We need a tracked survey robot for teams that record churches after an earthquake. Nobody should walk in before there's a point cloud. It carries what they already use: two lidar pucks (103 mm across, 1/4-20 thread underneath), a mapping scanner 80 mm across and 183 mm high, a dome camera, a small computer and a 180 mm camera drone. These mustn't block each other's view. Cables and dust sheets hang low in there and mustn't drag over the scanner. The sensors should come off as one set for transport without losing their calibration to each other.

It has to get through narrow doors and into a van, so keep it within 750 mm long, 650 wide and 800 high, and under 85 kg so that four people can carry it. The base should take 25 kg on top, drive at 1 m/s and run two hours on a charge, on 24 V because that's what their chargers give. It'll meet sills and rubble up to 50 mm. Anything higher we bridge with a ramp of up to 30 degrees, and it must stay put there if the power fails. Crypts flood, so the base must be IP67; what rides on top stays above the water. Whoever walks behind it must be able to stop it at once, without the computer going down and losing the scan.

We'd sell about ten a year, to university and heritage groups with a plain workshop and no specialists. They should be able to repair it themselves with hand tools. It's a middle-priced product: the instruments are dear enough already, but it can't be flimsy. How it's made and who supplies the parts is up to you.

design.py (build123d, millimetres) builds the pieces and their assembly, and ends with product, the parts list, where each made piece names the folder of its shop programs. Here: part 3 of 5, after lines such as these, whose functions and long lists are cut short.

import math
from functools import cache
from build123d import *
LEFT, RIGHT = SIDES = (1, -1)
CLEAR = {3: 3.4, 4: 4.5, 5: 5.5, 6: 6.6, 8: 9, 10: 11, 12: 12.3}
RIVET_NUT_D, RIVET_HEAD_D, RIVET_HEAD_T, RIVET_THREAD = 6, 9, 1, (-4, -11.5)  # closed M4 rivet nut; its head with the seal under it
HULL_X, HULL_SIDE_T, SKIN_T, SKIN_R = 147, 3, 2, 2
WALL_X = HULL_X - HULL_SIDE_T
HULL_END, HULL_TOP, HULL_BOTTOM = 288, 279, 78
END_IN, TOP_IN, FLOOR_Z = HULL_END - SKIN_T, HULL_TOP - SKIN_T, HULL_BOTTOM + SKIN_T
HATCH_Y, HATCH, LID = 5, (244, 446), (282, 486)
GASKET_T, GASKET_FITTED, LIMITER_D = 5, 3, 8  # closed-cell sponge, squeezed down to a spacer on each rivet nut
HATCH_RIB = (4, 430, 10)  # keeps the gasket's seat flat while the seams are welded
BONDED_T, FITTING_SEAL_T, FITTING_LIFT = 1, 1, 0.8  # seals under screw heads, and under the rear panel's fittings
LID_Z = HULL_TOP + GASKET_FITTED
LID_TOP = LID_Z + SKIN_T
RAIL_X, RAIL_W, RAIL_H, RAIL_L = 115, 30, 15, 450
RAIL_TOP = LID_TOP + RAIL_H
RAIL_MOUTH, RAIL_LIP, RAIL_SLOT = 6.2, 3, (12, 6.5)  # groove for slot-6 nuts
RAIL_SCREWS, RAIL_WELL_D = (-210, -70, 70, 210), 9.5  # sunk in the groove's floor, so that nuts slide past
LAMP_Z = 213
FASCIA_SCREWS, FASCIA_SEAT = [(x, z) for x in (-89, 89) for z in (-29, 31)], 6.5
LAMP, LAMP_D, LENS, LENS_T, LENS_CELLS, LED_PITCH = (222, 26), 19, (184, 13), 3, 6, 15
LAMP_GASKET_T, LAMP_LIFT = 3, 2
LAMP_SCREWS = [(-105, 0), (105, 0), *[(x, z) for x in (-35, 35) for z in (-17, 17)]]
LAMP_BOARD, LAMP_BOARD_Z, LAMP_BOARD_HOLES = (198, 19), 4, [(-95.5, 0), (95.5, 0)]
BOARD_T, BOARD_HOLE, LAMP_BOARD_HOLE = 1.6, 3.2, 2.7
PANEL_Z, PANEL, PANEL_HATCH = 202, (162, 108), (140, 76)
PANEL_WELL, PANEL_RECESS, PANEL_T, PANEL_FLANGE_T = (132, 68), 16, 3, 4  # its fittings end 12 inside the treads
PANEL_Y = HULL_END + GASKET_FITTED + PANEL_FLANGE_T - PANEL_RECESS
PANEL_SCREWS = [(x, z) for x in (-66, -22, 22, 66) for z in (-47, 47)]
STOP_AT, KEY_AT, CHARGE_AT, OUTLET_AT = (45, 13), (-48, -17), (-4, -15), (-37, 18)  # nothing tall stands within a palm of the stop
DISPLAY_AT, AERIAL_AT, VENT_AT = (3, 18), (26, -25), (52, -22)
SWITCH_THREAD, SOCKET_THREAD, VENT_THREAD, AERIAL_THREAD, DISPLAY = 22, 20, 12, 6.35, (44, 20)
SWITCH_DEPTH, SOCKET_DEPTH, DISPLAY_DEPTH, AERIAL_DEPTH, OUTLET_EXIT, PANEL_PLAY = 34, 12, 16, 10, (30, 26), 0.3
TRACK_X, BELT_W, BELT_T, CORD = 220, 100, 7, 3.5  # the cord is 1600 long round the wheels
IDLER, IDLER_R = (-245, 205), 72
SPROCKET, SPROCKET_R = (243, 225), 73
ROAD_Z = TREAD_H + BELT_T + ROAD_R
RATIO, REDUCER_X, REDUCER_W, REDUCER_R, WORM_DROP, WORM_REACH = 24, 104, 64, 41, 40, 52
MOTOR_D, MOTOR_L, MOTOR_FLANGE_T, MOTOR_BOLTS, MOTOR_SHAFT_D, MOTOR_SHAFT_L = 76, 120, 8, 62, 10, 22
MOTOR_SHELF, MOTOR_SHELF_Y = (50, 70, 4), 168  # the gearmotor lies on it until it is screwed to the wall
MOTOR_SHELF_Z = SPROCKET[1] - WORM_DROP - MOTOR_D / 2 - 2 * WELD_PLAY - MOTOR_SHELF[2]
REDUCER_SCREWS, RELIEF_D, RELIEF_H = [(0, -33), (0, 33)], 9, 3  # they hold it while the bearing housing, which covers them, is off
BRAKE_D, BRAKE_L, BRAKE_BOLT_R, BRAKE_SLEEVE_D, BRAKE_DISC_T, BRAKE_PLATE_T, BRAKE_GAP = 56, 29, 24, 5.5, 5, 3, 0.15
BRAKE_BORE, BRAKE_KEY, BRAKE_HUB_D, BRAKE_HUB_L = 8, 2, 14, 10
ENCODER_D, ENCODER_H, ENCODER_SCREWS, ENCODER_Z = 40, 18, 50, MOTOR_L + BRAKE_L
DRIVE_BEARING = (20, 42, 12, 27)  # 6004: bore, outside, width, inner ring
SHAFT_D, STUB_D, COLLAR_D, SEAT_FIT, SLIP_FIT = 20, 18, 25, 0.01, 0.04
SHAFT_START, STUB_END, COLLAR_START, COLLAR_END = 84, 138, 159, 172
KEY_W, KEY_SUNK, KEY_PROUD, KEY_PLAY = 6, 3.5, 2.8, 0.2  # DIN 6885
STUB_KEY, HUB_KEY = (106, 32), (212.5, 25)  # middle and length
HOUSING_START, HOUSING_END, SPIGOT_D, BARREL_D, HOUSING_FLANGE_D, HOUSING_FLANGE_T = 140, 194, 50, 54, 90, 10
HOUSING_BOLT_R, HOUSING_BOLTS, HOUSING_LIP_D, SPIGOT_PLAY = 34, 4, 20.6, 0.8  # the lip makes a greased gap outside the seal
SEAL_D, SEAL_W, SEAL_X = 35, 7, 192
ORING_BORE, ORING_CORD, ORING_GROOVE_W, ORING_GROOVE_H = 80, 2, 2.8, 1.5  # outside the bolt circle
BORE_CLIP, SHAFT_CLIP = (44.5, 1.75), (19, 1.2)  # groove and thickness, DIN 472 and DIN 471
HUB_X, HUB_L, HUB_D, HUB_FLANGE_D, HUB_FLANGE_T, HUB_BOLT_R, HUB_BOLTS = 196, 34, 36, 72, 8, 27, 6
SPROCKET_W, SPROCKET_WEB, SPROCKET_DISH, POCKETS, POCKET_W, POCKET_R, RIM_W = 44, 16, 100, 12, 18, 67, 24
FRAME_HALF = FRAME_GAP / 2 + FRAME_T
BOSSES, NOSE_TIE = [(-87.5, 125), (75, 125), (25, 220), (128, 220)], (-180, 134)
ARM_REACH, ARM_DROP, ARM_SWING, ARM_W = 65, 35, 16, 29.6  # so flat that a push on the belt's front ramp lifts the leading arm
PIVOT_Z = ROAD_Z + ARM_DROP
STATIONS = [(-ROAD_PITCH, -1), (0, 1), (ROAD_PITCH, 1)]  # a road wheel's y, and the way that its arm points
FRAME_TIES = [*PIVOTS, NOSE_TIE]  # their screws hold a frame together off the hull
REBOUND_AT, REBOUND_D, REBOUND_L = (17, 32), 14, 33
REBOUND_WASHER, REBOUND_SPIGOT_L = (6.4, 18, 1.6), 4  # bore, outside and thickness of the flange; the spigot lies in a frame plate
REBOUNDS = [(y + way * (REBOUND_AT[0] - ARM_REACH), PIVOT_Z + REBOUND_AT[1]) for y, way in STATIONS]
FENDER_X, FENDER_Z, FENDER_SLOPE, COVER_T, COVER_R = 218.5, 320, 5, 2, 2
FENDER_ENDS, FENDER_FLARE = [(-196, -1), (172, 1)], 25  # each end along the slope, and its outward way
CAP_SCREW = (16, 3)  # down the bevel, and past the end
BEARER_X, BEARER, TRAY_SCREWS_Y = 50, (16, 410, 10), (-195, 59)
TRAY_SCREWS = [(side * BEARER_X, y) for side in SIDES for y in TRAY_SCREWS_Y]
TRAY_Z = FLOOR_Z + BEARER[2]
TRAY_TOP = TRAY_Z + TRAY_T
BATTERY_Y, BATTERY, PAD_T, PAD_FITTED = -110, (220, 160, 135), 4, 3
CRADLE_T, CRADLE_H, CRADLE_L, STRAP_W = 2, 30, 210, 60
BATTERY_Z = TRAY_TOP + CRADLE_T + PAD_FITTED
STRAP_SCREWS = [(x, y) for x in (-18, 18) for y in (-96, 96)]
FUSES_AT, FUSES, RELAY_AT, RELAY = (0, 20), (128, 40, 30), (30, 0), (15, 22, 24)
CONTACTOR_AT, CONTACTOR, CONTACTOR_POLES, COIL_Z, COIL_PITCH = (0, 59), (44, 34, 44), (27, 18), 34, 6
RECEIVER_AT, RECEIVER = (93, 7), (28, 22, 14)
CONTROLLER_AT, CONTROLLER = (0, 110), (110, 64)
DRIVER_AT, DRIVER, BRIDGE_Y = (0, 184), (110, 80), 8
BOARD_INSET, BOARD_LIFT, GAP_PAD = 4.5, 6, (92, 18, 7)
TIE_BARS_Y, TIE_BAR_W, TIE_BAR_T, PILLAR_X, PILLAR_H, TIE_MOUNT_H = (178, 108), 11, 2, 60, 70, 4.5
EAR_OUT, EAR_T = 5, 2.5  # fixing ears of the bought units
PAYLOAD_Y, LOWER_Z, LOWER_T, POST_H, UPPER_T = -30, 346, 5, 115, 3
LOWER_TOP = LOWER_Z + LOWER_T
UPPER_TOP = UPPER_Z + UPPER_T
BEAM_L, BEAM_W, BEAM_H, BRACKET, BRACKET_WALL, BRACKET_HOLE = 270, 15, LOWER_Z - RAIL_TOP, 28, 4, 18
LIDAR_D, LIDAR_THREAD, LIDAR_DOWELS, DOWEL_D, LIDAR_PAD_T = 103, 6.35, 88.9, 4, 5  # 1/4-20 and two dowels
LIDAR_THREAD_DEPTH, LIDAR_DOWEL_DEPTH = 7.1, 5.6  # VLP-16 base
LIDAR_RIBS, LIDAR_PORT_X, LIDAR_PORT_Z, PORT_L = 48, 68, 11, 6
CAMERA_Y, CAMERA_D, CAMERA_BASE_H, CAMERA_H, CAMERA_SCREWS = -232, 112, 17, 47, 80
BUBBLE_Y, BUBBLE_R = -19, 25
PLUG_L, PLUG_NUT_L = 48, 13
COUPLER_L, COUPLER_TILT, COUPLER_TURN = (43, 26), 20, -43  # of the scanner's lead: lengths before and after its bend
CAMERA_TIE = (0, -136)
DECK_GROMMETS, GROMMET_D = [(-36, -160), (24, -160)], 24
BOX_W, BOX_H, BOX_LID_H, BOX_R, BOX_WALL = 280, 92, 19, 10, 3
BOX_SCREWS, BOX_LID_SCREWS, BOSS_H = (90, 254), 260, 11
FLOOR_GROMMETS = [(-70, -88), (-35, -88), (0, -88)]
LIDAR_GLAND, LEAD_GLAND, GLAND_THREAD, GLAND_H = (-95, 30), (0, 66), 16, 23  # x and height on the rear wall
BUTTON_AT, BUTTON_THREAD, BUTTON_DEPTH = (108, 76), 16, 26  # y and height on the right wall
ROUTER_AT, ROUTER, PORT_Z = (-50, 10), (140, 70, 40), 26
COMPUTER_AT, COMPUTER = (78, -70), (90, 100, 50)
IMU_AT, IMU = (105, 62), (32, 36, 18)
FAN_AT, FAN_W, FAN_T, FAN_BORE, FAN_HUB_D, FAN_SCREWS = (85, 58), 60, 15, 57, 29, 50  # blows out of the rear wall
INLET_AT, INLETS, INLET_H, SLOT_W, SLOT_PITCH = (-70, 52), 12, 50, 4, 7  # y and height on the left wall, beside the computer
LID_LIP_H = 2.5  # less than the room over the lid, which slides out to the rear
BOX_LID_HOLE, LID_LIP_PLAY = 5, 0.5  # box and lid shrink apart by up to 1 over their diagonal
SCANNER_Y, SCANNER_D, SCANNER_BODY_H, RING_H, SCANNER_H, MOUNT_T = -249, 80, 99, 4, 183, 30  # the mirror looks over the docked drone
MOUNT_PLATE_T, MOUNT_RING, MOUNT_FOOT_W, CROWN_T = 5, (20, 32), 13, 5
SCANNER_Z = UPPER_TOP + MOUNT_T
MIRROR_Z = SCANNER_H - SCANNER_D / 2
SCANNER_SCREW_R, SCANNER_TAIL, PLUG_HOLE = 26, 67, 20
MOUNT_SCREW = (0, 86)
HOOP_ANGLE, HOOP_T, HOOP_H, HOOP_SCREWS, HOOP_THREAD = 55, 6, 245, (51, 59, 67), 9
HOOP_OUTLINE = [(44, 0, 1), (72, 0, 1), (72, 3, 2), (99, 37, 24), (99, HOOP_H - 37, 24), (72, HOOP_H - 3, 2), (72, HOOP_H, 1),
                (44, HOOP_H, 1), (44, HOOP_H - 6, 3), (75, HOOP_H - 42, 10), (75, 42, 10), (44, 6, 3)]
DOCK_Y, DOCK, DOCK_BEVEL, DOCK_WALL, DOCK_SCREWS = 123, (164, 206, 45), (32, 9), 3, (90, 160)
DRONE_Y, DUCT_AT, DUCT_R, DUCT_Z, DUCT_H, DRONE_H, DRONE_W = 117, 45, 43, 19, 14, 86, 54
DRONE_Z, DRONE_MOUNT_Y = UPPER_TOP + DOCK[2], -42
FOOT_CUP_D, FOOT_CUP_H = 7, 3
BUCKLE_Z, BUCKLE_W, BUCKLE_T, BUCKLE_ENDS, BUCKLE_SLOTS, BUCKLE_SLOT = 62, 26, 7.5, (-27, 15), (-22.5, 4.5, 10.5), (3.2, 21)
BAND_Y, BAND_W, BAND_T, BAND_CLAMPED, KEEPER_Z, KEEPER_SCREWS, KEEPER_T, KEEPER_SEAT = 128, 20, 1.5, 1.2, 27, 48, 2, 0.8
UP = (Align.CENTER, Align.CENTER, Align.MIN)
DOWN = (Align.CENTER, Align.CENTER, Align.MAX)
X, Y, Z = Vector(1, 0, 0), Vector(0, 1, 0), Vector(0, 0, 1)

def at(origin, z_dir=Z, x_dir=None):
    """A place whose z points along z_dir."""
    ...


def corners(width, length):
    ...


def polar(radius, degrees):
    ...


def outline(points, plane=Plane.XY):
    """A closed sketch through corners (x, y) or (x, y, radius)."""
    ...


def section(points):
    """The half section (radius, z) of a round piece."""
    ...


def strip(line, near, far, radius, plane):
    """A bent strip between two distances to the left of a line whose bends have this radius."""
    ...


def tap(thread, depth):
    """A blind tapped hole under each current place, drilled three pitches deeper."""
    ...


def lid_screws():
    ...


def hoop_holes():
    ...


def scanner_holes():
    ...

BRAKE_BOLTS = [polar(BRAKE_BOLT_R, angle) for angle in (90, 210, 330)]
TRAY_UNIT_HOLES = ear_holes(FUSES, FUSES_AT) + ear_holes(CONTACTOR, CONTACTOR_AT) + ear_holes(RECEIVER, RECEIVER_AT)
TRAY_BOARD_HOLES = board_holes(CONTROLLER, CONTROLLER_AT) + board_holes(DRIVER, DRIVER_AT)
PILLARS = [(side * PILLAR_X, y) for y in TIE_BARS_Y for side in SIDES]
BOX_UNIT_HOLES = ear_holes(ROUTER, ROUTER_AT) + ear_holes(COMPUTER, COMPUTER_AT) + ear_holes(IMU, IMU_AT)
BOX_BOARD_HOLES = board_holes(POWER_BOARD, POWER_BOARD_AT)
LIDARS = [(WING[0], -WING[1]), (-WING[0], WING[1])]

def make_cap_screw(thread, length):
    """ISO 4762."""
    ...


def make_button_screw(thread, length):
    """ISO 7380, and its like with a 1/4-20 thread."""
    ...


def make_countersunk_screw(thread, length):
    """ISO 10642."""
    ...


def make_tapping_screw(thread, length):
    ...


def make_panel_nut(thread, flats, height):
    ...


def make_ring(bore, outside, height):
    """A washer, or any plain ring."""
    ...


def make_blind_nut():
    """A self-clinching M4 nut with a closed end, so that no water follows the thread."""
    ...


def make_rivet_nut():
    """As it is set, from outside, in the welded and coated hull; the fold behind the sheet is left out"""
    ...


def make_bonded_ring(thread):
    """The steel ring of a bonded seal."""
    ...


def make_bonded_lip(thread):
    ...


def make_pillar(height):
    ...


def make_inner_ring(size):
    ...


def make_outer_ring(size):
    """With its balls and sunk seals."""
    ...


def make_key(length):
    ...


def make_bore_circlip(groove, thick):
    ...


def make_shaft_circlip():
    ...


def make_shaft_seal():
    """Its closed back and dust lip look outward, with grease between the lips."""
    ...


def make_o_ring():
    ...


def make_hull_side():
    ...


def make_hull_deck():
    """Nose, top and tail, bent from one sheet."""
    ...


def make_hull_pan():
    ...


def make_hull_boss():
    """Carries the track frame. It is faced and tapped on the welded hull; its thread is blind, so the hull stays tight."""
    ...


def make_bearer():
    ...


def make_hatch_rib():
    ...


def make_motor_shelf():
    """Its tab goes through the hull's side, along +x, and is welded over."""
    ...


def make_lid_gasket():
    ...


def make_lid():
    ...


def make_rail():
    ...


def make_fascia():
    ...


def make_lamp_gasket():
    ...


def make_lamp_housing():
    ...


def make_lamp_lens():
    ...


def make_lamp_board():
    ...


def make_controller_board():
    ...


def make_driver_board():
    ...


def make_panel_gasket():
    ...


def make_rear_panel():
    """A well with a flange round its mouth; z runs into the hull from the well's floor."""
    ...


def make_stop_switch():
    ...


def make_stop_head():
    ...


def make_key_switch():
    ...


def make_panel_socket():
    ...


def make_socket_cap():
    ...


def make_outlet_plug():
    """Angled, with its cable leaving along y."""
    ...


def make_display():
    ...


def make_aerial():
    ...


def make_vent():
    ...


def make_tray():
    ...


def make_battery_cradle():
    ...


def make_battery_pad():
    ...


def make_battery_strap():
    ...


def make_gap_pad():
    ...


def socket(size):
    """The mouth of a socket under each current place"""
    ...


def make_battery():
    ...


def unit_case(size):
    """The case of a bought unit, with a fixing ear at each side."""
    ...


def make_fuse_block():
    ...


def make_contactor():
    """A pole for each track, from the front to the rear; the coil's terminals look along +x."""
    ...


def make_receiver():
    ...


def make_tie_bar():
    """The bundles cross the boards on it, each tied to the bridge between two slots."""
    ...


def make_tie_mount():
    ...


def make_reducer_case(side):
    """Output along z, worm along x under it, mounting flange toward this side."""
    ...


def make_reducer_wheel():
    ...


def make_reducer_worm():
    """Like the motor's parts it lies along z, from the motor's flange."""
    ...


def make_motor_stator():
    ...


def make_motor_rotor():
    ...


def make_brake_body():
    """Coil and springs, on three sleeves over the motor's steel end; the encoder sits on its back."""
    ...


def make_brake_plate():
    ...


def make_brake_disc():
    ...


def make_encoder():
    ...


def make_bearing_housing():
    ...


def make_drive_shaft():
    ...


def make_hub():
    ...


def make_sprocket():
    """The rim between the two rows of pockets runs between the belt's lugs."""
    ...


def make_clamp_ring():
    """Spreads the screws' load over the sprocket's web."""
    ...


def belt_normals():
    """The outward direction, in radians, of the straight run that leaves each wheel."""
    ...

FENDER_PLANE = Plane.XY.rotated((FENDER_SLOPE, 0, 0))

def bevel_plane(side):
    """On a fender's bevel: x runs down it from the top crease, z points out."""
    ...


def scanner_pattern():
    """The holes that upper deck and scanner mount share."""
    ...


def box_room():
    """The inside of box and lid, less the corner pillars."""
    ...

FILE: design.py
def make_box():
    with BuildPart() as box:
        with BuildSketch():
            RectangleRounded(BOX_W, BOX_W, BOX_R)
        extrude(amount=BOX_H)
        chamfer(box.edges().group_by(Axis.Z)[-1], 0.8)
        with BuildSketch(Plane.XY.offset(BOX_WALL)):
            add(box_room())
        extrude(amount=BOX_H, mode=Mode.SUBTRACT)
        with Locations(*[(*place, BOSS_H) for place in BOX_UNIT_HOLES + BOX_BOARD_HOLES]):
            Cylinder(3.5, BOSS_H, align=DOWN)
            Hole(1.15, BOSS_H - 2)
        with Locations((0, 0, BOX_H)), GridLocations(BOX_LID_SCREWS, BOX_LID_SCREWS, 2, 2):
            Hole(2.5, 10)  # for heat-set inserts
        with GridLocations(*BOX_SCREWS, 2, 2):
            Hole(CLEAR[5] / 2)
        with Locations(*FLOOR_GROMMETS):
            Hole(GROMMET_D / 2)
        with Locations(*[at((x, BOX_W / 2, z), Y) for x, z in (LIDAR_GLAND, LEAD_GLAND)]):
            Hole((GLAND_THREAD + PANEL_PLAY) / 2, BOX_WALL)
        with Locations(at((-BOX_W / 2, *BUTTON_AT), X)):
            Hole((BUTTON_THREAD + PANEL_PLAY) / 2, BOX_WALL)
        with BuildSketch(Plane((BOX_W / 2, *INLET_AT), Y, X)), GridLocations(SLOT_PITCH, 0, INLETS, 1):
            SlotOverall(INLET_H, SLOT_W, rotation=90)
        extrude(amount=-BOX_WALL, mode=Mode.SUBTRACT)
        with BuildSketch(Plane((FAN_AT[0], BOX_W / 2, FAN_AT[1]), X, Y)):
            with GridLocations(SLOT_PITCH, 0, FAN_BORE // SLOT_PITCH, 1):
                Rectangle(SLOT_W, FAN_BORE)
            Circle(FAN_BORE / 2, mode=Mode.INTERSECT)
            with GridLocations(FAN_SCREWS, FAN_SCREWS, 2, 2):
                Circle(CLEAR[4] / 2)
        extrude(amount=-BOX_WALL, mode=Mode.SUBTRACT)
    return box.part


def make_box_lid():
    inside = BOX_W - 2 * BOX_WALL
    with BuildPart() as lid:
        with BuildSketch():
            RectangleRounded(BOX_W, BOX_W, BOX_R)
        extrude(amount=BOX_LID_H)
        fillet(lid.edges().group_by(Axis.Z)[-1], 2)
        chamfer(lid.edges().group_by(Axis.Z)[0], 0.8)
        extrude(box_room(), BOX_LID_H - BOX_WALL, mode=Mode.SUBTRACT)
        with PolarLocations(inside / 2, 4):  # a lip inside each wall centres the lid
            with Locations((-LID_LIP_PLAY, 0, 0)):
                Box(2, inside - 80, 2 * LID_LIP_H, align=(Align.MAX, Align.CENTER, Align.CENTER))
            Box(2, inside - 80, 4, align=UP)
        with Locations((0, 0, BOX_LID_H)), GridLocations(BOX_LID_SCREWS, BOX_LID_SCREWS, 2, 2):
            CounterBoreHole(BOX_LID_HOLE / 2, 4, BOX_LID_H - 5)
        with Locations(at((116, -BOX_W / 2, 11), -Y)), GridLocations(12, 0, 2, 1):  # two pips on the front
            Cylinder(2.5, 0.8, align=UP)
    return lid.part


def make_fan_frame():
    """Its struts and outlet lie on z = 0."""
    with BuildPart() as frame:
        with BuildSketch():
            RectangleRounded(FAN_W, FAN_W, 4)
            Circle(FAN_BORE / 2, mode=Mode.SUBTRACT)
            with GridLocations(FAN_SCREWS, FAN_SCREWS, 2, 2):
                Circle(2.15, mode=Mode.SUBTRACT)
        extrude(amount=FAN_T)
        Cylinder(FAN_HUB_D / 2, 2.4, align=UP)
        Cylinder(4, 2.8, align=UP)
        with PolarLocations(FAN_BORE / 4, 3, -90):
            Box(FAN_BORE / 2 + 1, 3.8, 2.4, align=UP)
    return frame.part


def make_fan_rotor():
    with BuildPart() as rotor:
        with Locations((0, 0, 2.8)):
            Cylinder(FAN_HUB_D / 2, FAN_T - 3.3, align=UP)
        with Locations((0, 0, 8.6)), PolarLocations(19.5, 7):
            Box(15, 14, 0.9, rotation=(38, 0, 0))
    return rotor.part


def make_push_button():
    with BuildPart() as button:
        Cone(9.5, 8.5, 2, align=UP)
        Cylinder(6, 3.5, align=UP)
        Cylinder(BUTTON_THREAD / 2, BUTTON_DEPTH, align=DOWN)
    return button.part


RJ45, USB_A, MICRO_FIT = (14, 13.5), (16.4, 8.4), (7.3, 7.3)  # mouths of sockets
# Sockets of router and computer: place from the unit's middle, way out, mouth
ROUTER_PORTS = {
    "lidar": ((FLOOR_GROMMETS[0][0] - ROUTER_AT[0], -ROUTER[1] / 2, PORT_Z), -Y, RJ45),
    "camera": ((FLOOR_GROMMETS[1][0] - ROUTER_AT[0], -ROUTER[1] / 2, PORT_Z), -Y, RJ45),
    "scanner": ((FLOOR_GROMMETS[2][0] - ROUTER_AT[0], -ROUTER[1] / 2, PORT_Z), -Y, RJ45),
    "rear lidar": ((LIDAR_GLAND[0] - ROUTER_AT[0], ROUTER[1] / 2, LIDAR_GLAND[1] - BOSS_H), Y, RJ45),
    "link": ((ROUTER[0] / 2, 22, PORT_Z), X, RJ45),
    "power": ((-10, ROUTER[1] / 2, 32), Y, MICRO_FIT),
}
COMPUTER_PORTS = {
    "link": ((-3, COMPUTER[1] / 2, PORT_Z), Y, RJ45),
    "usb": ((IMU_AT[0] - COMPUTER_AT[0], COMPUTER[1] / 2, 10), Y, USB_A),
    "power": ((-32, COMPUTER[1] / 2, 42), Y, MICRO_FIT),
}


def make_router():
    with BuildPart() as router:
        add(unit_case(ROUTER))
        for place, way, mouth in ROUTER_PORTS.values():
            with Locations(at(place, way)):
                socket(mouth)
    return router.part


def make_computer():
    with BuildPart() as computer:
        add(unit_case(COMPUTER))
        with Locations((0, 0, COMPUTER[2])), GridLocations(8, 0, 11, 1):  # cooling fins
            Box(2.5, COMPUTER[1], 14, align=UP)
        for place, way, mouth in COMPUTER_PORTS.values():
            with Locations(at(place, way)):
                socket(mouth)
    return computer.part


def make_inertial_unit():
    with BuildPart() as unit:
        add(unit_case(IMU))
    return unit.part


# ---------------------------------------------------------------- Sensors


def make_lidar_base(heights):
    """With the spindle that carries rotor and cap; its port looks along +x."""
    base, window, _ = heights
    with BuildPart() as foot:
        Cylinder(LIDAR_D / 2, base, align=UP)
        fillet(foot.edges().sort_by(Axis.Z)[0], 1.5)
        Cylinder(5, base + window, align=UP)
        with Locations(at((0, 0, LIDAR_PORT_Z), X)):
            Box(18, 16, LIDAR_D / 2 + 2, align=UP)
            Cylinder(6, LIDAR_PORT_X, align=UP)
        Hole(LIDAR_THREAD / 2, LIDAR_THREAD_DEPTH)
        with GridLocations(0, LIDAR_DOWELS, 1, 2):
            Hole(DOWEL_D / 2 + 0.05, LIDAR_DOWEL_DEPTH)
    return foot.part


def make_lidar_window(heights):
    base, window, _ = heights
    with BuildPart() as glass:
        with Locations((0, 0, base)):
            Cylinder(LIDAR_D / 2 - 0.7, window, align=UP)
        Hole(LIDAR_D / 2 - 3)
    return glass.part


def make_lidar_cap(heights, ribs=0):
    with BuildPart() as cap:
        with Locations((0, 0, sum(heights))):
            Cylinder(LIDAR_D / 2, heights[2], align=DOWN)
        fillet(cap.edges().sort_by(Axis.Z)[-1], 3)
        if ribs:
            with Locations((0, 0, sum(heights))), PolarLocations(LIDAR_D / 2, ribs):
                Box(24, 2.6, 7, align=DOWN, mode=Mode.SUBTRACT)
    return cap.part


def make_lidar_rotor(heights):
    """Turntable, lens frame, and the lenses of sender and receiver."""
    base, window, _ = heights
    with BuildPart() as rotor:
        with Locations((0, 0, base + 0.2)):
            Cylinder(43, 3, align=UP)
            Box(50, 60, window - 0.4, align=UP)
        with Locations(*[at((0, way * 15, base + window / 2 + 1), X) for way in SIDES]):
            Cylinder(13, 33, align=UP)
        Hole(5.03)
    return rotor.part


def make_lidar_pad():
    with BuildPart() as pad:
        Cylinder(LIDAR_D / 2, LIDAR_PAD_T, align=UP)
        Hole(3.4)
        with GridLocations(0, LIDAR_DOWELS, 1, 2):
            Hole(2.5)
    return pad.part


@cache
def make_sensor_plug():
    """M12, moulded on its cable."""
    neck = PLUG_NUT_L - PORT_L
    with BuildPart() as plug:
        revolve(section([(0, 0), (6, 0), (6, neck), (6.5, neck), (6.5, 9), (8, 9), (8, 30), (4.5, PLUG_L), (0, PLUG_L)]))
    return plug.part


@cache
def make_plug_nut():
    with BuildPart() as nut:
        with BuildSketch(Plane.XY.offset(-PORT_L)):
            Circle(7.5)
            Circle(6, mode=Mode.SUBTRACT)
            with PolarLocations(7.8, 16):
                Circle(0.8, mode=Mode.SUBTRACT)
        extrude(amount=PLUG_NUT_L)
    return nut.part


COUPLER_BEND = Pos(0, 0, COUPLER_L[0]) * Rot(0, COUPLER_TILT, 0)
COUPLER_END = COUPLER_BEND * Pos(0, 0, COUPLER_L[1])


def make_scanner_coupler():
    """Brings the scanner's socket out under the deck."""
    with BuildPart() as coupler:
        revolve(section([(0, 0), (6, 0), (6, -PORT_L), (7.5, -PORT_L), (7.5, 3), (5, 5), (5, COUPLER_L[0] + 2), (0, COUPLER_L[0] + 2)]))
        with Locations(COUPLER_BEND * Pos(0, 0, -2)):
            Cone(6.5, 8, COUPLER_L[1] - PORT_L + 1, align=UP)
        with Locations(COUPLER_END):
            Cylinder(6, PORT_L + 1, align=DOWN)
    return coupler.part


def make_camera_base():
    """The camera hangs from z = 0."""
    with BuildPart() as base:
        Cylinder(CAMERA_D / 2, CAMERA_BASE_H, align=DOWN)
        chamfer(base.edges().filter_by(GeomType.CIRCLE), 0.8)
        with GridLocations(CAMERA_SCREWS, 0, 2, 1):
            tap(4, 9)
        out = Vector(*polar(1, -121))
        with Locations(at(out * CAMERA_D / 2 - 10 * Z, out, Z)):  # microphone
            Hole(1, 3)
    return base.part


def make_camera_cover():
    rim = CAMERA_D / 2
    with BuildPart() as cover:
        with BuildSketch(Plane.XZ):
            with BuildLine():
                Polyline((22, -CAMERA_H), (0, -CAMERA_H), (0, -CAMERA_BASE_H), (rim - 0.3, -CAMERA_BASE_H))
                RadiusArc((rim - 0.3, -CAMERA_BASE_H), (22, -CAMERA_H), 36)
            make_face()
        revolve()
        with Locations((0, BUBBLE_Y)):
            Hole(BUBBLE_R)
        with Locations(*[(*polar(rim - 7, angle), -CAMERA_BASE_H - 7) for angle in (-90, 90)]):  # wells of the cover screws
            Cylinder(2.5, CAMERA_H, align=DOWN, mode=Mode.SUBTRACT)
        extrude(camera_window(), 20, mode=Mode.SUBTRACT)
    return cover.part


def camera_window():
    """The window of the infrared lamp."""
    out = Vector(*polar(1, -145), -0.75).normalized()
    with BuildSketch(Plane((*polar(45, -145), -31.5), Z.cross(out).normalized(), out)) as window:
        RectangleRounded(16, 11, 3.5)
    return window.sketch


def make_camera_window():
    with BuildPart() as window:
        extrude(camera_window(), 3.5)
    return window.part


def make_camera_bubble():
    with BuildPart() as bubble:
        for radius, mode in ((BUBBLE_R, Mode.ADD), (BUBBLE_R - 1.5, Mode.SUBTRACT)):
            foot = -CAMERA_H - radius
            revolve(section([(0, -CAMERA_BASE_H), (radius, -CAMERA_BASE_H), (radius, foot, radius - 0.5), (0, foot)]), mode=mode)
    return bubble.part


def make_camera_lens():
    with BuildPart() as lens:
        revolve(section([(0, -CAMERA_BASE_H), (17, -CAMERA_BASE_H), (17, -CAMERA_H - 19, 16), (0, -CAMERA_H - 19)]))
        with Locations(at((0, 0, -CAMERA_H - 3), -Y)):
            Cylinder(7, 20, align=UP)
    return lens.part


def make_scanner_mount():
    """A plate on a ring and three feet, which leave the scanner's plug in reach."""
    with BuildPart() as mount:
        with BuildSketch(Plane.XY.offset(MOUNT_T - MOUNT_PLATE_T)):
            x, y = polar(HOOP_SCREWS[-1] + 14, HOOP_ANGLE - 90)
            tail = SCANNER_TAIL + 25
            add(outline([(-x - 2, y + 1, 8), (x + 2, y + 1, 8), (48, 10, 30), (18, tail, 20), (-18, tail, 20), (-48, 10, 30)]))
            add(scanner_pattern(), mode=Mode.SUBTRACT)
            with Locations(MOUNT_SCREW):
                Circle(CLEAR[4] / 2, mode=Mode.SUBTRACT)
        extrude(amount=MOUNT_PLATE_T, dir=Z)
        with BuildSketch():
            Circle(MOUNT_RING[1])
            Circle(MOUNT_RING[0], mode=Mode.SUBTRACT)
            for side in SIDES:
                angle = side * HOOP_ANGLE - 90
                SlotCenterPoint(polar(48, angle), polar(HOOP_SCREWS[-1], angle), MOUNT_FOOT_W)
            with Locations(MOUNT_SCREW):
                Circle(5.5)
                Circle(CLEAR[4] / 2, mode=Mode.SUBTRACT)
            add(scanner_pattern(), mode=Mode.SUBTRACT)
        extrude(amount=MOUNT_T - MOUNT_PLATE_T, dir=Z)
    return mount.part


def scanner_bezel():
    """The field round the front camera, seen from the front."""
    top = SCANNER_BODY_H - 8
    return section([(-30, top), (-17, top - 20, 5), (17, top - 20, 5), (30, top)])


def make_scanner_body():
    radius = SCANNER_D / 2
    with BuildPart() as body:
        Cylinder(radius, SCANNER_BODY_H, align=UP)
        extrude(scanner_bezel(), radius, dir=-Y, mode=Mode.SUBTRACT)
        for side in SIDES:  # air slots
            out = Vector(*polar(1, side * 66 - 90))
            with BuildSketch(Plane(out * radius + 36 * Z, Z.cross(out), out)), GridLocations(0, 4.2, 1, 11):
                SlotOverall(36, 2)
            extrude(amount=radius / 2, both=True, mode=Mode.SUBTRACT)
        with Locations((0, -radius, 0)), GridLocations(34, 0, 2, 1):  # seams between the front strip and the cheeks
            Box(0.8, radius, SCANNER_BODY_H - 26, align=UP, mode=Mode.SUBTRACT)
        Cylinder(radius - 2, SCANNER_BODY_H + RING_H, align=UP)
        with Locations(at((0, 0, SCANNER_BODY_H - 18), -Y)):  # lens of the front camera
            Cylinder(5.5, radius - 0.8, align=UP)
            Cylinder(3, radius, align=UP)
        Cylinder(6, SCANNER_BODY_H + RING_H + 12, align=UP)  # spindle of the head
        with Locations((0, 0, SCANNER_BODY_H + RING_H + 12)):
            Cylinder(9, 2, align=UP)
        with Locations(at((0, 0, 47), -Y)):  # power button
            Cylinder(8, radius + 0.6, align=UP)
        with BuildSketch(), Locations((0, SCANNER_TAIL / 2)):  # docking foot, with the socket under its end
            SlotCenterToCenter(SCANNER_TAIL, 26, rotation=90)
        extrude(amount=5)
        with Locations((0, SCANNER_TAIL)):
            Cylinder(6, PORT_L, align=DOWN)
        with Locations(*[at((*place, 0), -Z) for place in scanner_holes()]):
            tap(4, 10)
    return body.part


def make_scanner_bezel():
    radius = SCANNER_D / 2
    with BuildPart() as bezel:
        Cylinder(radius, SCANNER_BODY_H, align=UP)
        extrude(scanner_bezel(), radius + 1, dir=-Y, mode=Mode.INTERSECT)
        Cylinder(radius - 2, SCANNER_BODY_H, align=UP, mode=Mode.SUBTRACT)
        with Locations(at((0, 0, SCANNER_BODY_H - 18), -Y)):
            Hole(7)
    return bezel.part


def make_scanner_dome():
    foot = SCANNER_BODY_H + RING_H
    with BuildPart() as dome:
        for wall, mode in ((0, Mode.ADD), (2.5, Mode.SUBTRACT)):
            radius = SCANNER_D / 2 - 0.5 - wall
            revolve(section([(0, foot), (radius, foot), (radius, SCANNER_H - wall, radius - 0.5), (0, SCANNER_H - wall)]), mode=mode)
    return dome.part


def make_scanner_head():
    """The yoke that turns under the dome."""
    foot = SCANNER_BODY_H + RING_H + 0.1
    with BuildPart() as head:
        with Locations((0, 0, foot)):
            Cylinder(32, 11.8, align=UP)
            with GridLocations(40, 0, 2, 1):
                Box(12, 26, MIRROR_Z + 13 - foot, align=UP)
        Hole(6.03, MIRROR_Z)
        with Locations(at((0, 0, MIRROR_Z), X)):
            Hole(3.03)
    return head.part


def make_scanner_mirror():
    with BuildPart() as prism:
        Cylinder(11, 27.8)
        extrude(section([(-8, 11), (12, -9), (12, 11)]), 12, both=True, mode=Mode.SUBTRACT)
        with Locations(*[at((0, 0, way * 13), way * Z) for way in SIDES]):
            Cylinder(3, 12, align=UP)
    return prism.part


@cache
def make_hoop_leg():
    with BuildPart() as leg:
        extrude(outline(HOOP_OUTLINE), HOOP_T / 2, both=True)
        with Locations(*[at((r, 0, 0), -Y) for r in HOOP_SCREWS], *[at((r, HOOP_H, 0), Y) for r in HOOP_SCREWS]):
            tap(3, HOOP_THREAD)
    return leg.part


def make_hoop_crown():
    """Joins the legs over the scanner"""
    with BuildPart() as crown:
        with BuildSketch() as plan:
            for side in SIDES:
                angle = side * HOOP_ANGLE - 90
                SlotCenterPoint(polar(HOOP_SCREWS[-1] / 2, angle), polar(HOOP_SCREWS[-1], angle), 18)
            Circle(26)
            fillet(plan.vertices().filter_by(lambda v: math.hypot(v.X, v.Y) < 27), 10)
            with Locations(*hoop_holes()):
                Circle(CLEAR[3] / 2, mode=Mode.SUBTRACT)
        extrude(amount=CROWN_T)
    return crown.part


# ---------------------------------------------------------------- Drone and dock


def dock_section(wall):
    half, top = DOCK[0] / 2 - wall, DOCK[2] - wall
    ridge, eave = half - DOCK_BEVEL[0], top - DOCK_BEVEL[1]
    return section([(-half, 0), (half, 0), (half, eave, 3), (ridge, top, 10), (-ridge, top, 10), (-half, eave, 3)])


def make_dock():
    keepers = [at((side * DOCK[0] / 2, BAND_Y - DOCK_Y + way * KEEPER_SCREWS / 2, KEEPER_Z), side * X) for side in SIDES for way in SIDES]
    with BuildPart() as dock:
        extrude(dock_section(0), DOCK[1] / 2, both=True)
        extrude(dock_section(DOCK_WALL), DOCK[1] / 2 - DOCK_WALL, both=True, mode=Mode.SUBTRACT)
        with GridLocations(*DOCK_SCREWS, 2, 2):
            Cylinder(4.5, DOCK[2] - 1, align=UP)
            Hole(1.4, 12)
        with Locations((0, DRONE_Y - DOCK_Y, DOCK[2] - 1.5)), GridLocations(2 * DUCT_AT, 2 * DUCT_AT, 2, 2):  # cups for the drone's feet
            Cylinder(FOOT_CUP_D / 2 + 2, FOOT_CUP_H + 1, align=DOWN)
            with Locations((0, 0, 1.5)):
                Hole(FOOT_CUP_D / 2, FOOT_CUP_H)
        with Locations(*keepers):
            Cylinder(4.5, 14, align=DOWN)
            Cylinder(4.5, KEEPER_SEAT, align=UP)  # the keeper squeezes the strap, and seats here before it can be bent
            Hole(1.4, 12)
    return dock.part


def buckle_loop(slot, way):
    """A strap's end goes out through a slot of the buckle, and back this way over its bar."""
    inner, z = (DOCK[0] + BAND_T) / 2, BUCKLE_Z + slot
    outer = inner + BUCKLE_T + BAND_T
    return [(inner, z), (outer, z), (outer, z + 14 * way)]


def make_drone_band():
    """Its free end is pulled tight through the buckle's plug."""
    half, ridge = (DOCK[0] + BAND_T) / 2, (DRONE_W + BAND_T) / 2
    shoulder, top = DOCK[2] + DUCT_Z + DUCT_H + BAND_T / 2, DOCK[2] + DRONE_H + BAND_T / 2
    line = [(-half, 2), (-half, shoulder), (-ridge, top), (ridge, top), (half, shoulder), *buckle_loop(BUCKLE_SLOTS[1], 1)]
    with BuildPart() as band:
        extrude(strip(line, -BAND_T / 2, BAND_T / 2, BAND_T, Plane.XZ), BAND_W / 2, both=True)
    return band.part


def make_buckle_band():
    line = [((DOCK[0] + BAND_T) / 2, 2), *buckle_loop(BUCKLE_SLOTS[0], -1)]
    with BuildPart() as band:
        extrude(strip(line, -BAND_T / 2, BAND_T / 2, BAND_T, Plane.XZ), BAND_W / 2, both=True)
    return band.part


def make_buckle_socket():
    """The strap runs along x, and the halves meet at x = 0."""
    with BuildPart() as half:
        with BuildSketch():
            RectangleRounded(-BUCKLE_ENDS[0], BUCKLE_W, 2.5, align=(Align.MAX, Align.CENTER))
            with Locations((BUCKLE_SLOTS[0], 0)):
                Rectangle(*BUCKLE_SLOT, mode=Mode.SUBTRACT)
            with Locations((-11, 0)), GridLocations(0, BUCKLE_W, 1, 2):  # bays where fingers reach the prongs
                RectangleRounded(12, 8, 1.5, mode=Mode.SUBTRACT)
        extrude(amount=BUCKLE_T)
        with Locations((0, 0, BUCKLE_T / 2)):
            Box(38, 22, 5, mode=Mode.SUBTRACT)
    return half.part


def make_buckle_plug():
    prong = [(1, 8.5), (1, 10.8), (-5.2, 10.8), (-5.2, 13), (-12, 12.2), (-18.5, 6.2), (-18.5, 4.4), (-12, 8.5)]
    with BuildPart() as half:
        with BuildSketch():
            RectangleRounded(BUCKLE_ENDS[1], BUCKLE_W, 2, align=(Align.MIN, Align.CENTER))
            with Locations(*[(x, 0) for x in BUCKLE_SLOTS[1:]]):
                Rectangle(*BUCKLE_SLOT, mode=Mode.SUBTRACT)
        extrude(amount=BUCKLE_T)
        for side in SIDES:
            extrude(outline([(x, side * y) for x, y in prong], Plane.XY.offset(BUCKLE_T / 2)), 2.3, both=True)
        with Locations((-7, 0, BUCKLE_T / 2)):
            Box(16, 3, 4.6)
    return half.part


@cache
def make_band_keeper():
    with BuildPart() as keeper:
        with BuildSketch():
            SlotCenterToCenter(KEEPER_SCREWS, 12)
            with GridLocations(KEEPER_SCREWS, 0, 2, 1):
                Circle(2, mode=Mode.SUBTRACT)
        extrude(amount=KEEPER_T)
    return keeper.part


def make_drone_frame():
    """Four flared ducts with their motor struts and feet."""
    top = DUCT_Z + DUCT_H
    with BuildPart() as frame:
        with Locations((0, 0, DUCT_Z - 9)):
            Box(44, 104, DUCT_H + 9, align=UP)
        with Locations((0, 0, DUCT_Z + 3)):
            Box(DOCK[0], 44, DUCT_H - 3.5, align=UP)
        with Locations((0, 0, DUCT_Z)), GridLocations(2 * DUCT_AT, 2 * DUCT_AT, 2, 2):
            Cone(DUCT_R - 6, DUCT_R, DUCT_H, align=UP)
            Cone(DUCT_R - 8, DUCT_R - 3, DUCT_H, align=UP, mode=Mode.SUBTRACT)
            for angle in (45, 135):
                Box(2 * DUCT_R - 14, 4, 2.5, rotation=(0, 0, angle), align=UP)
            Cylinder(8, 8, align=UP)
            Cone(2.5, 5.5, DUCT_Z + FOOT_CUP_H, align=DOWN)
    return frame.part

def make_drone_body():
    """The camera looks out of a hood at the front, and the battery lies behind it."""
    foot = DUCT_Z + DUCT_H
    profile = [(-86, foot), (60, foot), (72, foot + 18, 4), (72, DRONE_H - 3, 4), (30, DRONE_H, 30), (-58, DRONE_H, 14), (-86, foot + 22, 10)]
    with BuildPart() as body:
        extrude(outline(profile, Plane.YZ), DRONE_W / 2, both=True)
        flanks = body.edges().group_by(Axis.X)
        fillet((flanks[0] + flanks[-1]).filter_by(lambda e: e.center().Z > foot + 1), 3)
        with Locations((0, -76, foot + 30)):
            Box(38, 36, 30, mode=Mode.SUBTRACT)
        with Locations(at((0, -50, foot + 29), -Y)):
            Cylinder(12, 28, align=UP)
        for side in SIDES:  # windows of the battery cage
            flank = Plane.YZ.offset(side * DRONE_W / 2)
            for window in ([(-52, 52, 3), (-12, 52, 3), (-8, 78, 3), (-40, 78, 3)], [(0, 52, 3), (52, 52, 3), (34, 78, 3), (4, 78, 3)]):
                extrude(outline(window, flank), 3, both=True, mode=Mode.SUBTRACT)
        for y in (-DUCT_AT, DUCT_AT):  # struts to the ducts
            line = [(-DUCT_AT - 22, foot + 2), (-DUCT_AT - 6, foot + 11), (DUCT_AT + 6, foot + 11), (DUCT_AT + 22, foot + 2)]
            extrude(strip(line, -2, 2, 6, Plane.XZ.offset(-y / 4)), 2.5, both=True)
    return body.part


@cache
def make_drone_propeller():
    with BuildPart() as propeller:
        Cylinder(5, 5, align=UP)
        with BuildSketch(Plane.XY.offset(2)), PolarLocations(19, 5):
            Ellipse(16, 4.5)
        extrude(amount=1.2)
    return propeller.part


def make_drone_mount():
    """The action-camera cradle on the drone's back, with its thumb screw."""
    with BuildPart() as mount:
        Box(26, 22, 3, align=UP)
        Box(12, 13, 22, align=UP)
        extrude(outline([(-20, 18, 2), (22, 18, 2), (52, 22, 1), (52, 26, 1), (26, 36, 2), (-26, 36, 2)], Plane.YZ), 18, both=True)
        with Locations(at((0, -4, 17), X)):
            Cylinder(4, 32, align=UP)
        with BuildSketch(Plane((31, -4, 17), Y, X)):
            Circle(5.5)
            with PolarLocations(5, 4, 45):
                Circle(2.8)
        extrude(amount=8)
    return mount.part


# ---------------------------------------------------------------- Places


def flank(x, point=(0, 0)):
    """For a plate that is drawn in the robot's y and z."""
    return at((x, *point), X)


def outward(side, x, point):
    return at((side * x, *point), side * X)


def in_track(side, way, offset, point):
    """So far from the middle of a track, looking away from it: outboard if way is 1, inboard if -1."""
    return at((side * (TRACK_X + way * offset), *point), side * way * X)


def on_arm(side, station):
    y, way = station
    return at((side * TRACK_X, y - way * ARM_REACH, PIVOT_Z), way * X, way * Y)


def on_motor(side):
    return at((side * REDUCER_X, SPROCKET[0] - WORM_REACH, SPROCKET[1] - WORM_DROP), -Y)


def on_jack(side, y, way=Y):
    return at((side * TRACK_X, y, IDLER[1]), way)


def on_nose(point, out):
    return at((point[0], -HULL_END - out, LAMP_Z + point[1]), -Y)


def on_panel(point, out=0):
    return at((point[0], PANEL_Y + out, PANEL_Z + point[1]), Y, -X)


def on_tail(point, out=0):
    return on_panel(point, HULL_END - PANEL_Y + out)


def on_payload(point, z):
    return Pos(point[0], PAYLOAD_Y + point[1], z)


def on_fender_end(side, end):
    station, way = end
    return Pos(side * FENDER_X, 0, FENDER_Z) * FENDER_PLANE.location * at((0, station, 0), Z, way * X)


if __name__ == "__main__":
    flip = Rot(180, 0, 0)
    arms = [on_arm(side, station) for side in SIDES for station in STATIONS]
    axles = [(side, (y, ROAD_Z)) for side in SIDES for y, _ in STATIONS]
    wheel_ends = [in_track(side, way, 0, point) for side, point in axles for way in SIDES]
    idler_ends = [in_track(side, way, 0, IDLER) for side in SIDES for way in SIDES]
    frame_bolts = [in_track(side, 1, FRAME_HALF, point) for side in SIDES for point in BOSSES]
    drive_bearings = [outward(side, x, SPROCKET) for side in SIDES for x in (COLLAR_START - DRIVE_BEARING[2], COLLAR_END)]
    cap_screws = [on_fender_end(side, end) * bevel_plane(bevel).location * Pos(CAP_SCREW[0], bevel * CAP_SCREW[1])
                  for side in SIDES for end in FENDER_ENDS for bevel in SIDES]
    lid, box, scanner = Pos(0, HATCH_Y, 0), on_payload((0, 0), LOWER_TOP), on_payload((0, SCANNER_Y), SCANNER_Z)
    camera, dock, drone = on_payload((0, CAMERA_Y), LOWER_Z), on_payload((0, DOCK_Y), UPPER_TOP), on_payload((0, DRONE_Y), DRONE_Z)
    front_lidar, rear_lidar = on_payload(LIDARS[0], LOWER_TOP) * Rot(0, 0, 180), on_payload(LIDARS[1], LOWER_TOP + LIDAR_PAD_T)
    glands = [box * at((x, BOX_W / 2, z), Y) for x, z in (LIDAR_GLAND, LEAD_GLAND)]
    button = box * at((-BOX_W / 2, *BUTTON_AT), -X)
    keepers = [at((side * (DOCK[0] / 2 + BAND_CLAMPED), PAYLOAD_Y + BAND_Y, UPPER_TOP + KEEPER_Z), side * X) for side in SIDES]
    tie_mounts = [at((-WALL_X, y, 140), X) for y in (40, -90, -220)] + [at((-55, -END_IN, 200), Y)]
    tie_mounts.append(on_payload(CAMERA_TIE, LOWER_Z) * Rot(Z=90) * flip)
    coupler = scanner * Pos(0, SCANNER_TAIL, -PORT_L) * flip * Rot(Z=COUPLER_TURN)
    sensor_plugs = [front_lidar * at((LIDAR_PORT_X, 0, LIDAR_PORT_Z), X), coupler * COUPLER_END]
    fan = box * at((FAN_AT[0], BOX_W / 2 - BOX_WALL, FAN_AT[1]), -Y)
    buckle = at((DOCK[0] / 2 + BAND_T, PAYLOAD_Y + BAND_Y, UPPER_TOP + BUCKLE_Z), X, Z)
    brakes = [on_motor(side) * Pos(0, 0, MOTOR_L) for side in SIDES]
    tie_ends = [in_track(side, way, FRAME_HALF, point) for side in SIDES for point in FRAME_TIES for way in SIDES]
    rebound_ends = [in_track(side, way, REBOUND_L / 2 + REBOUND_SPIGOT_L, point) for side in SIDES for point in REBOUNDS for way in SIDES]
    under_scanner = scanner * Pos(0, 0, -MOUNT_T - UPPER_T)
    rail_screws = [lid * Pos(side * RAIL_X, y) for side in SIDES for y in RAIL_SCREWS]
    housing_screws = [outward(side, HULL_X + HOUSING_FLANGE_T, SPROCKET) * place
                      for side in SIDES for place in PolarLocations(HOUSING_BOLT_R, HOUSING_BOLTS, 45)]
    brackets = [on_payload((side * RAIL_X, way * BEAM_L / 2), RAIL_TOP) * Rot(Z=90 - 90 * way) for side in SIDES for way in SIDES]
    limiter, under_seal = make_ring(4.3, LIMITER_D, GASKET_FITTED - RIVET_HEAD_T), (FITTING_LIFT - FITTING_SEAL_T) / 2
    run_slope = math.degrees(belt_normals()[0]) - 90

    assembly = Compound(children=[
        *[flank(x) * make_hull_side() for x in (WALL_X, -HULL_X)],  # Hull side
        Location() * make_hull_pan(),  # Hull pan-1
        Location() * make_hull_deck(),  # Hull deck-1
        *[outward(side, HULL_X, point) * make_hull_boss() for side in SIDES for point in BOSSES],  # Hull boss
        *[Pos(side * BEARER_X, 0, FLOOR_Z) * make_bearer() for side in SIDES],  # Bearer
        *[lid * Pos(side * (HATCH[0] + HATCH_RIB[0]) / 2, 0, TOP_IN) * make_hatch_rib() for side in SIDES],  # Hatch rib
        *[at((side * WALL_X, MOTOR_SHELF_Y, MOTOR_SHELF_Z), Z, side * X) * make_motor_shelf() for side in SIDES],  # Motor shelf
        *[lid * Pos(*point, HULL_TOP) * make_rivet_nut() for point in lid_screws()],  # Hull nut
        *[on_nose(point, 0) * make_rivet_nut() for point in FASCIA_SCREWS],  # Hull nut
        *[on_tail(point) * make_rivet_nut() for point in PANEL_SCREWS],  # Hull nut
        lid * Pos(0, 0, HULL_TOP - (GASKET_T - GASKET_FITTED) / 2) * make_lid_gasket(),  # Lid gasket-1
        *[lid * Pos(*point, HULL_TOP + RIVET_HEAD_T) * limiter for point in lid_screws()],  # Lid spacer
        lid * Pos(0, 0, LID_Z) * make_lid(),  # Lid-1
        *[lid * Pos(*point, LID_TOP) * make_cap_screw(4, 16) for point in lid_screws()],  # Lid screw
        *[lid * at((side * RAIL_X, 0, RAIL_TOP), Z, Y) * make_rail() for side in SIDES],  # Rail
        *[place * Pos(0, 0, LID_Z) * flip * make_blind_nut() for place in rail_screws],  # Rail nut
        *[place * Pos(0, 0, RAIL_TOP - RAIL_LIP - RAIL_SLOT[1]) * make_countersunk_screw(4, 12) for place in rail_screws],  # Rail screw

        on_nose((0, 0), 0) * make_fascia(),  # Fascia-1
        *[on_nose(point, FASCIA_SEAT) * make_button_screw(4, 16) for point in FASCIA_SCREWS],  # Fascia screw
        on_nose((0, 0), (LAMP_LIFT - LAMP_GASKET_T) / 2) * make_lamp_gasket(),  # Lamp gasket-1
        on_nose((0, 0), LAMP_LIFT) * make_lamp_housing(),  # Lamp housing-1
        on_nose((0, 0), LAMP_LIFT + LAMP_D - LENS_T) * make_lamp_lens(),  # Lamp lens-1
        on_nose((0, 0), LAMP_LIFT + LAMP_BOARD_Z) * make_lamp_board(),  # Lamp board-1
        *[on_nose(point, LAMP_LIFT + LAMP_BOARD_Z) * flip * make_tapping_screw(2.2, 6.5) for point in LAMP_BOARD_HOLES],  # Lamp board screw
        *[on_nose(point, -SKIN_T) * flip * make_tapping_screw(3.5, 13) for point in LAMP_SCREWS],  # Lamp screw

        on_tail((0, 0), (GASKET_FITTED - GASKET_T) / 2) * make_panel_gasket(),  # Panel gasket-1
        *[on_tail(point, RIVET_HEAD_T) * limiter for point in PANEL_SCREWS],  # Panel spacer
        at((0, PANEL_Y, PANEL_Z), -Y) * make_rear_panel(),  # Rear panel-1
        *[on_panel(point, PANEL_RECESS) * make_button_screw(4, 16) for point in PANEL_SCREWS],  # Panel screw
        *[on_panel(point, under_seal) * make_ring(SWITCH_THREAD, 30, FITTING_SEAL_T) for point in (STOP_AT, KEY_AT)],  # Switch seal
        *[on_panel(point, under_seal) * make_ring(SOCKET_THREAD, 26, FITTING_SEAL_T) for point in (CHARGE_AT, OUTLET_AT)],  # Socket seal
        on_panel(AERIAL_AT, under_seal) * make_ring(AERIAL_THREAD, 10, FITTING_SEAL_T),  # Aerial seal-1
        on_panel(VENT_AT, under_seal) * make_ring(VENT_THREAD, 17, FITTING_SEAL_T),  # Vent seal-1
        on_panel(STOP_AT, FITTING_LIFT) * make_stop_switch(),  # Stop switch-1
        on_panel(STOP_AT, FITTING_LIFT) * make_stop_head(),  # Stop head-1
        on_panel(KEY_AT, FITTING_LIFT) * make_key_switch(),  # Key switch-1
        *[on_panel(point, -PANEL_T) * flip * make_ring(SWITCH_THREAD, 29, 6) for point in (STOP_AT, KEY_AT)],  # Switch nut
        on_panel(CHARGE_AT, FITTING_LIFT) * make_panel_socket(),  # Charge socket-1
        on_panel(CHARGE_AT, FITTING_LIFT) * make_socket_cap(),  # Socket cap-1
        on_panel(OUTLET_AT, FITTING_LIFT) * make_panel_socket(),  # Outlet socket-1
        on_panel(OUTLET_AT, FITTING_LIFT) * make_outlet_plug(),  # Outlet plug-1
        *[on_panel(point, -PANEL_T) * flip * make_panel_nut(SOCKET_THREAD, 24, 3) for point in (CHARGE_AT, OUTLET_AT)],  # Socket nut
        on_panel(DISPLAY_AT) * make_display(),  # Battery display-1
        on_panel(AERIAL_AT, FITTING_LIFT) * make_aerial(),  # Aerial-1
        on_panel(AERIAL_AT, -PANEL_T) * flip * make_panel_nut(AERIAL_THREAD, 8, 2),  # Aerial nut-1
        on_panel(VENT_AT, FITTING_LIFT) * make_vent(),  # Vent-1
        on_panel(VENT_AT, -PANEL_T) * flip * make_panel_nut(VENT_THREAD, 15, 4),  # Vent nut-1

        Pos(0, 0, TRAY_Z) * make_tray(),  # Tray-1
        *[Pos(*point, TRAY_TOP) * make_countersunk_screw(5, 12) for point in TRAY_SCREWS],  # Tray screw
        Pos(0, BATTERY_Y, TRAY_TOP) * make_battery_cradle(),  # Battery cradle-1
        Pos(0, BATTERY_Y, TRAY_TOP + CRADLE_T) * make_battery_pad(),  # Battery pad-1
        Pos(0, BATTERY_Y, BATTERY_Z) * make_battery(),  # Battery-1
        Pos(0, BATTERY_Y, TRAY_TOP + CRADLE_T) * make_battery_strap(),  # Battery strap-1
        *[Pos(x, BATTERY_Y + y, TRAY_TOP + 2 * CRADLE_T) * make_cap_screw(5, 10) for x, y in STRAP_SCREWS],  # Strap screw
        Pos(*FUSES_AT, TRAY_TOP) * make_fuse_block(),  # Fuse block-1
        Pos(*CONTACTOR_AT, TRAY_TOP) * make_contactor(),  # Contactor-1
        Pos(*RECEIVER_AT, TRAY_TOP) * make_receiver(),  # Receiver-1
        *[Pos(*point, TRAY_TOP + EAR_T) * make_cap_screw(3, 8) for point in TRAY_UNIT_HOLES],  # Unit screw
        *[Pos(*point, TRAY_TOP) * make_pillar(BOARD_LIFT) for point in TRAY_BOARD_HOLES],  # Board standoff
        Pos(*CONTROLLER_AT, TRAY_TOP + BOARD_LIFT) * make_controller_board(),  # Controller board-1
        Pos(*DRIVER_AT, TRAY_TOP + BOARD_LIFT) * make_driver_board(),  # Driver board-1
        Pos(*DRIVER_AT, TRAY_TOP) * Pos(0, BRIDGE_Y) * make_gap_pad(),  # Thermal pad-1
        *[Pos(*point, TRAY_TOP + BOARD_LIFT + BOARD_T) * make_cap_screw(3, 5) for point in TRAY_BOARD_HOLES],  # Board screw
        *[Pos(*point, TRAY_TOP) * make_pillar(PILLAR_H) for point in PILLARS],  # Tie bar pillar
        *[Pos(0, y, TRAY_TOP + PILLAR_H) * make_tie_bar() for y in TIE_BARS_Y],  # Tie bar
        *[Pos(*point, TRAY_TOP + PILLAR_H + TIE_BAR_T) * make_cap_screw(3, 5) for point in PILLARS],  # Tie bar screw
        *[place * make_tie_mount() for place in tie_mounts],  # Tie mount

        flank(REDUCER_X, SPROCKET) * make_reducer_case(LEFT),  # Left reducer case-1
        flank(-REDUCER_X, SPROCKET) * make_reducer_case(RIGHT),  # Right reducer case-1
        *[outward(side, REDUCER_X, SPROCKET) * make_reducer_wheel() for side in SIDES],  # Reducer wheel
        *[on_motor(side) * make_reducer_worm() for side in SIDES],  # Reducer worm
        *[outward(side, HULL_X, SPROCKET) * Pos(*point) * make_button_screw(4, 12) for side in SIDES for point in REDUCER_SCREWS],  # Reducer screw
        *[on_motor(side) * make_motor_stator() for side in SIDES],  # Motor stator
        *[on_motor(side) * make_motor_rotor() for side in SIDES],  # Motor rotor
        *[on_motor(side) * Pos(*point, MOTOR_FLANGE_T) * make_cap_screw(5, 16) for side in SIDES for point in corners(MOTOR_BOLTS, MOTOR_BOLTS)],  # Motor screw
        *[place * make_brake_body() for place in brakes],  # Brake body
        *[place * make_brake_plate() for place in brakes],  # Brake plate
        *[place * make_brake_disc() for place in brakes],  # Brake disc
        *[place * Pos(*point, BRAKE_L) * make_cap_screw(3, 35) for place in brakes for point in BRAKE_BOLTS],  # Brake screw
        *[on_motor(side) * Pos(0, 0, ENCODER_Z + 3) * make_ring(BRAKE_BORE, 24, 7) for side in SIDES],  # Encoder magnet
        *[on_motor(side) * Pos(0, 0, ENCODER_Z) * make_encoder() for side in SIDES],  # Encoder
        *[on_motor(side) * Pos(way * ENCODER_SCREWS / 2, 0, ENCODER_Z + EAR_T) * make_cap_screw(3, 8) for side in SIDES for way in SIDES],  # Encoder screw
        *[outward(side, HULL_X, SPROCKET) * make_bearing_housing() for side in SIDES],  # Bearing housing
        *[outward(side, HULL_X + ORING_GROOVE_H / 2, SPROCKET) * make_o_ring() for side in SIDES],  # O-ring
        *[place * make_bonded_ring(6) for place in housing_screws],  # Housing seal ring
        *[place * make_bonded_lip(6) for place in housing_screws],  # Housing seal lip
        *[place * Pos(0, 0, BONDED_T) * make_cap_screw(6, 25) for place in housing_screws],  # Housing screw
        *[outward(side, SEAL_X, SPROCKET) * flip * make_shaft_seal() for side in SIDES],  # Shaft seal
        *[place * make_outer_ring(DRIVE_BEARING) for place in drive_bearings],  # Drive bearing outer
        *[place * make_inner_ring(DRIVE_BEARING) for place in drive_bearings],  # Drive bearing inner
        *[place * flip * make_bore_circlip(*BORE_CLIP) for place in drive_bearings[::2]],  # Bore circlip
        *[outward(side, SHAFT_START, SPROCKET) * make_drive_shaft() for side in SIDES],  # Drive shaft
        *[outward(side, STUB_KEY[0], SPROCKET) * at((STUB_D / 2 - KEY_SUNK, 0, 0), X, Z) * make_key(STUB_KEY[1]) for side in SIDES],  # Reducer key
        *[outward(side, HUB_KEY[0], SPROCKET) * at((SHAFT_D / 2 - KEY_SUNK, 0, 0), X, Z) * make_key(HUB_KEY[1]) for side in SIDES],  # Hub key
        *[outward(side, HUB_X, SPROCKET) * flip * make_shaft_circlip() for side in SIDES],  # Shaft circlip
        *[outward(side, HUB_X, SPROCKET) * make_hub() for side in SIDES],  # Hub
        *[outward(side, TRACK_X, SPROCKET) * make_sprocket() for side in SIDES],  # Sprocket
        *[in_track(side, 1, SPROCKET_WEB / 2, SPROCKET) * make_clamp_ring() for side in SIDES],  # Clamp ring
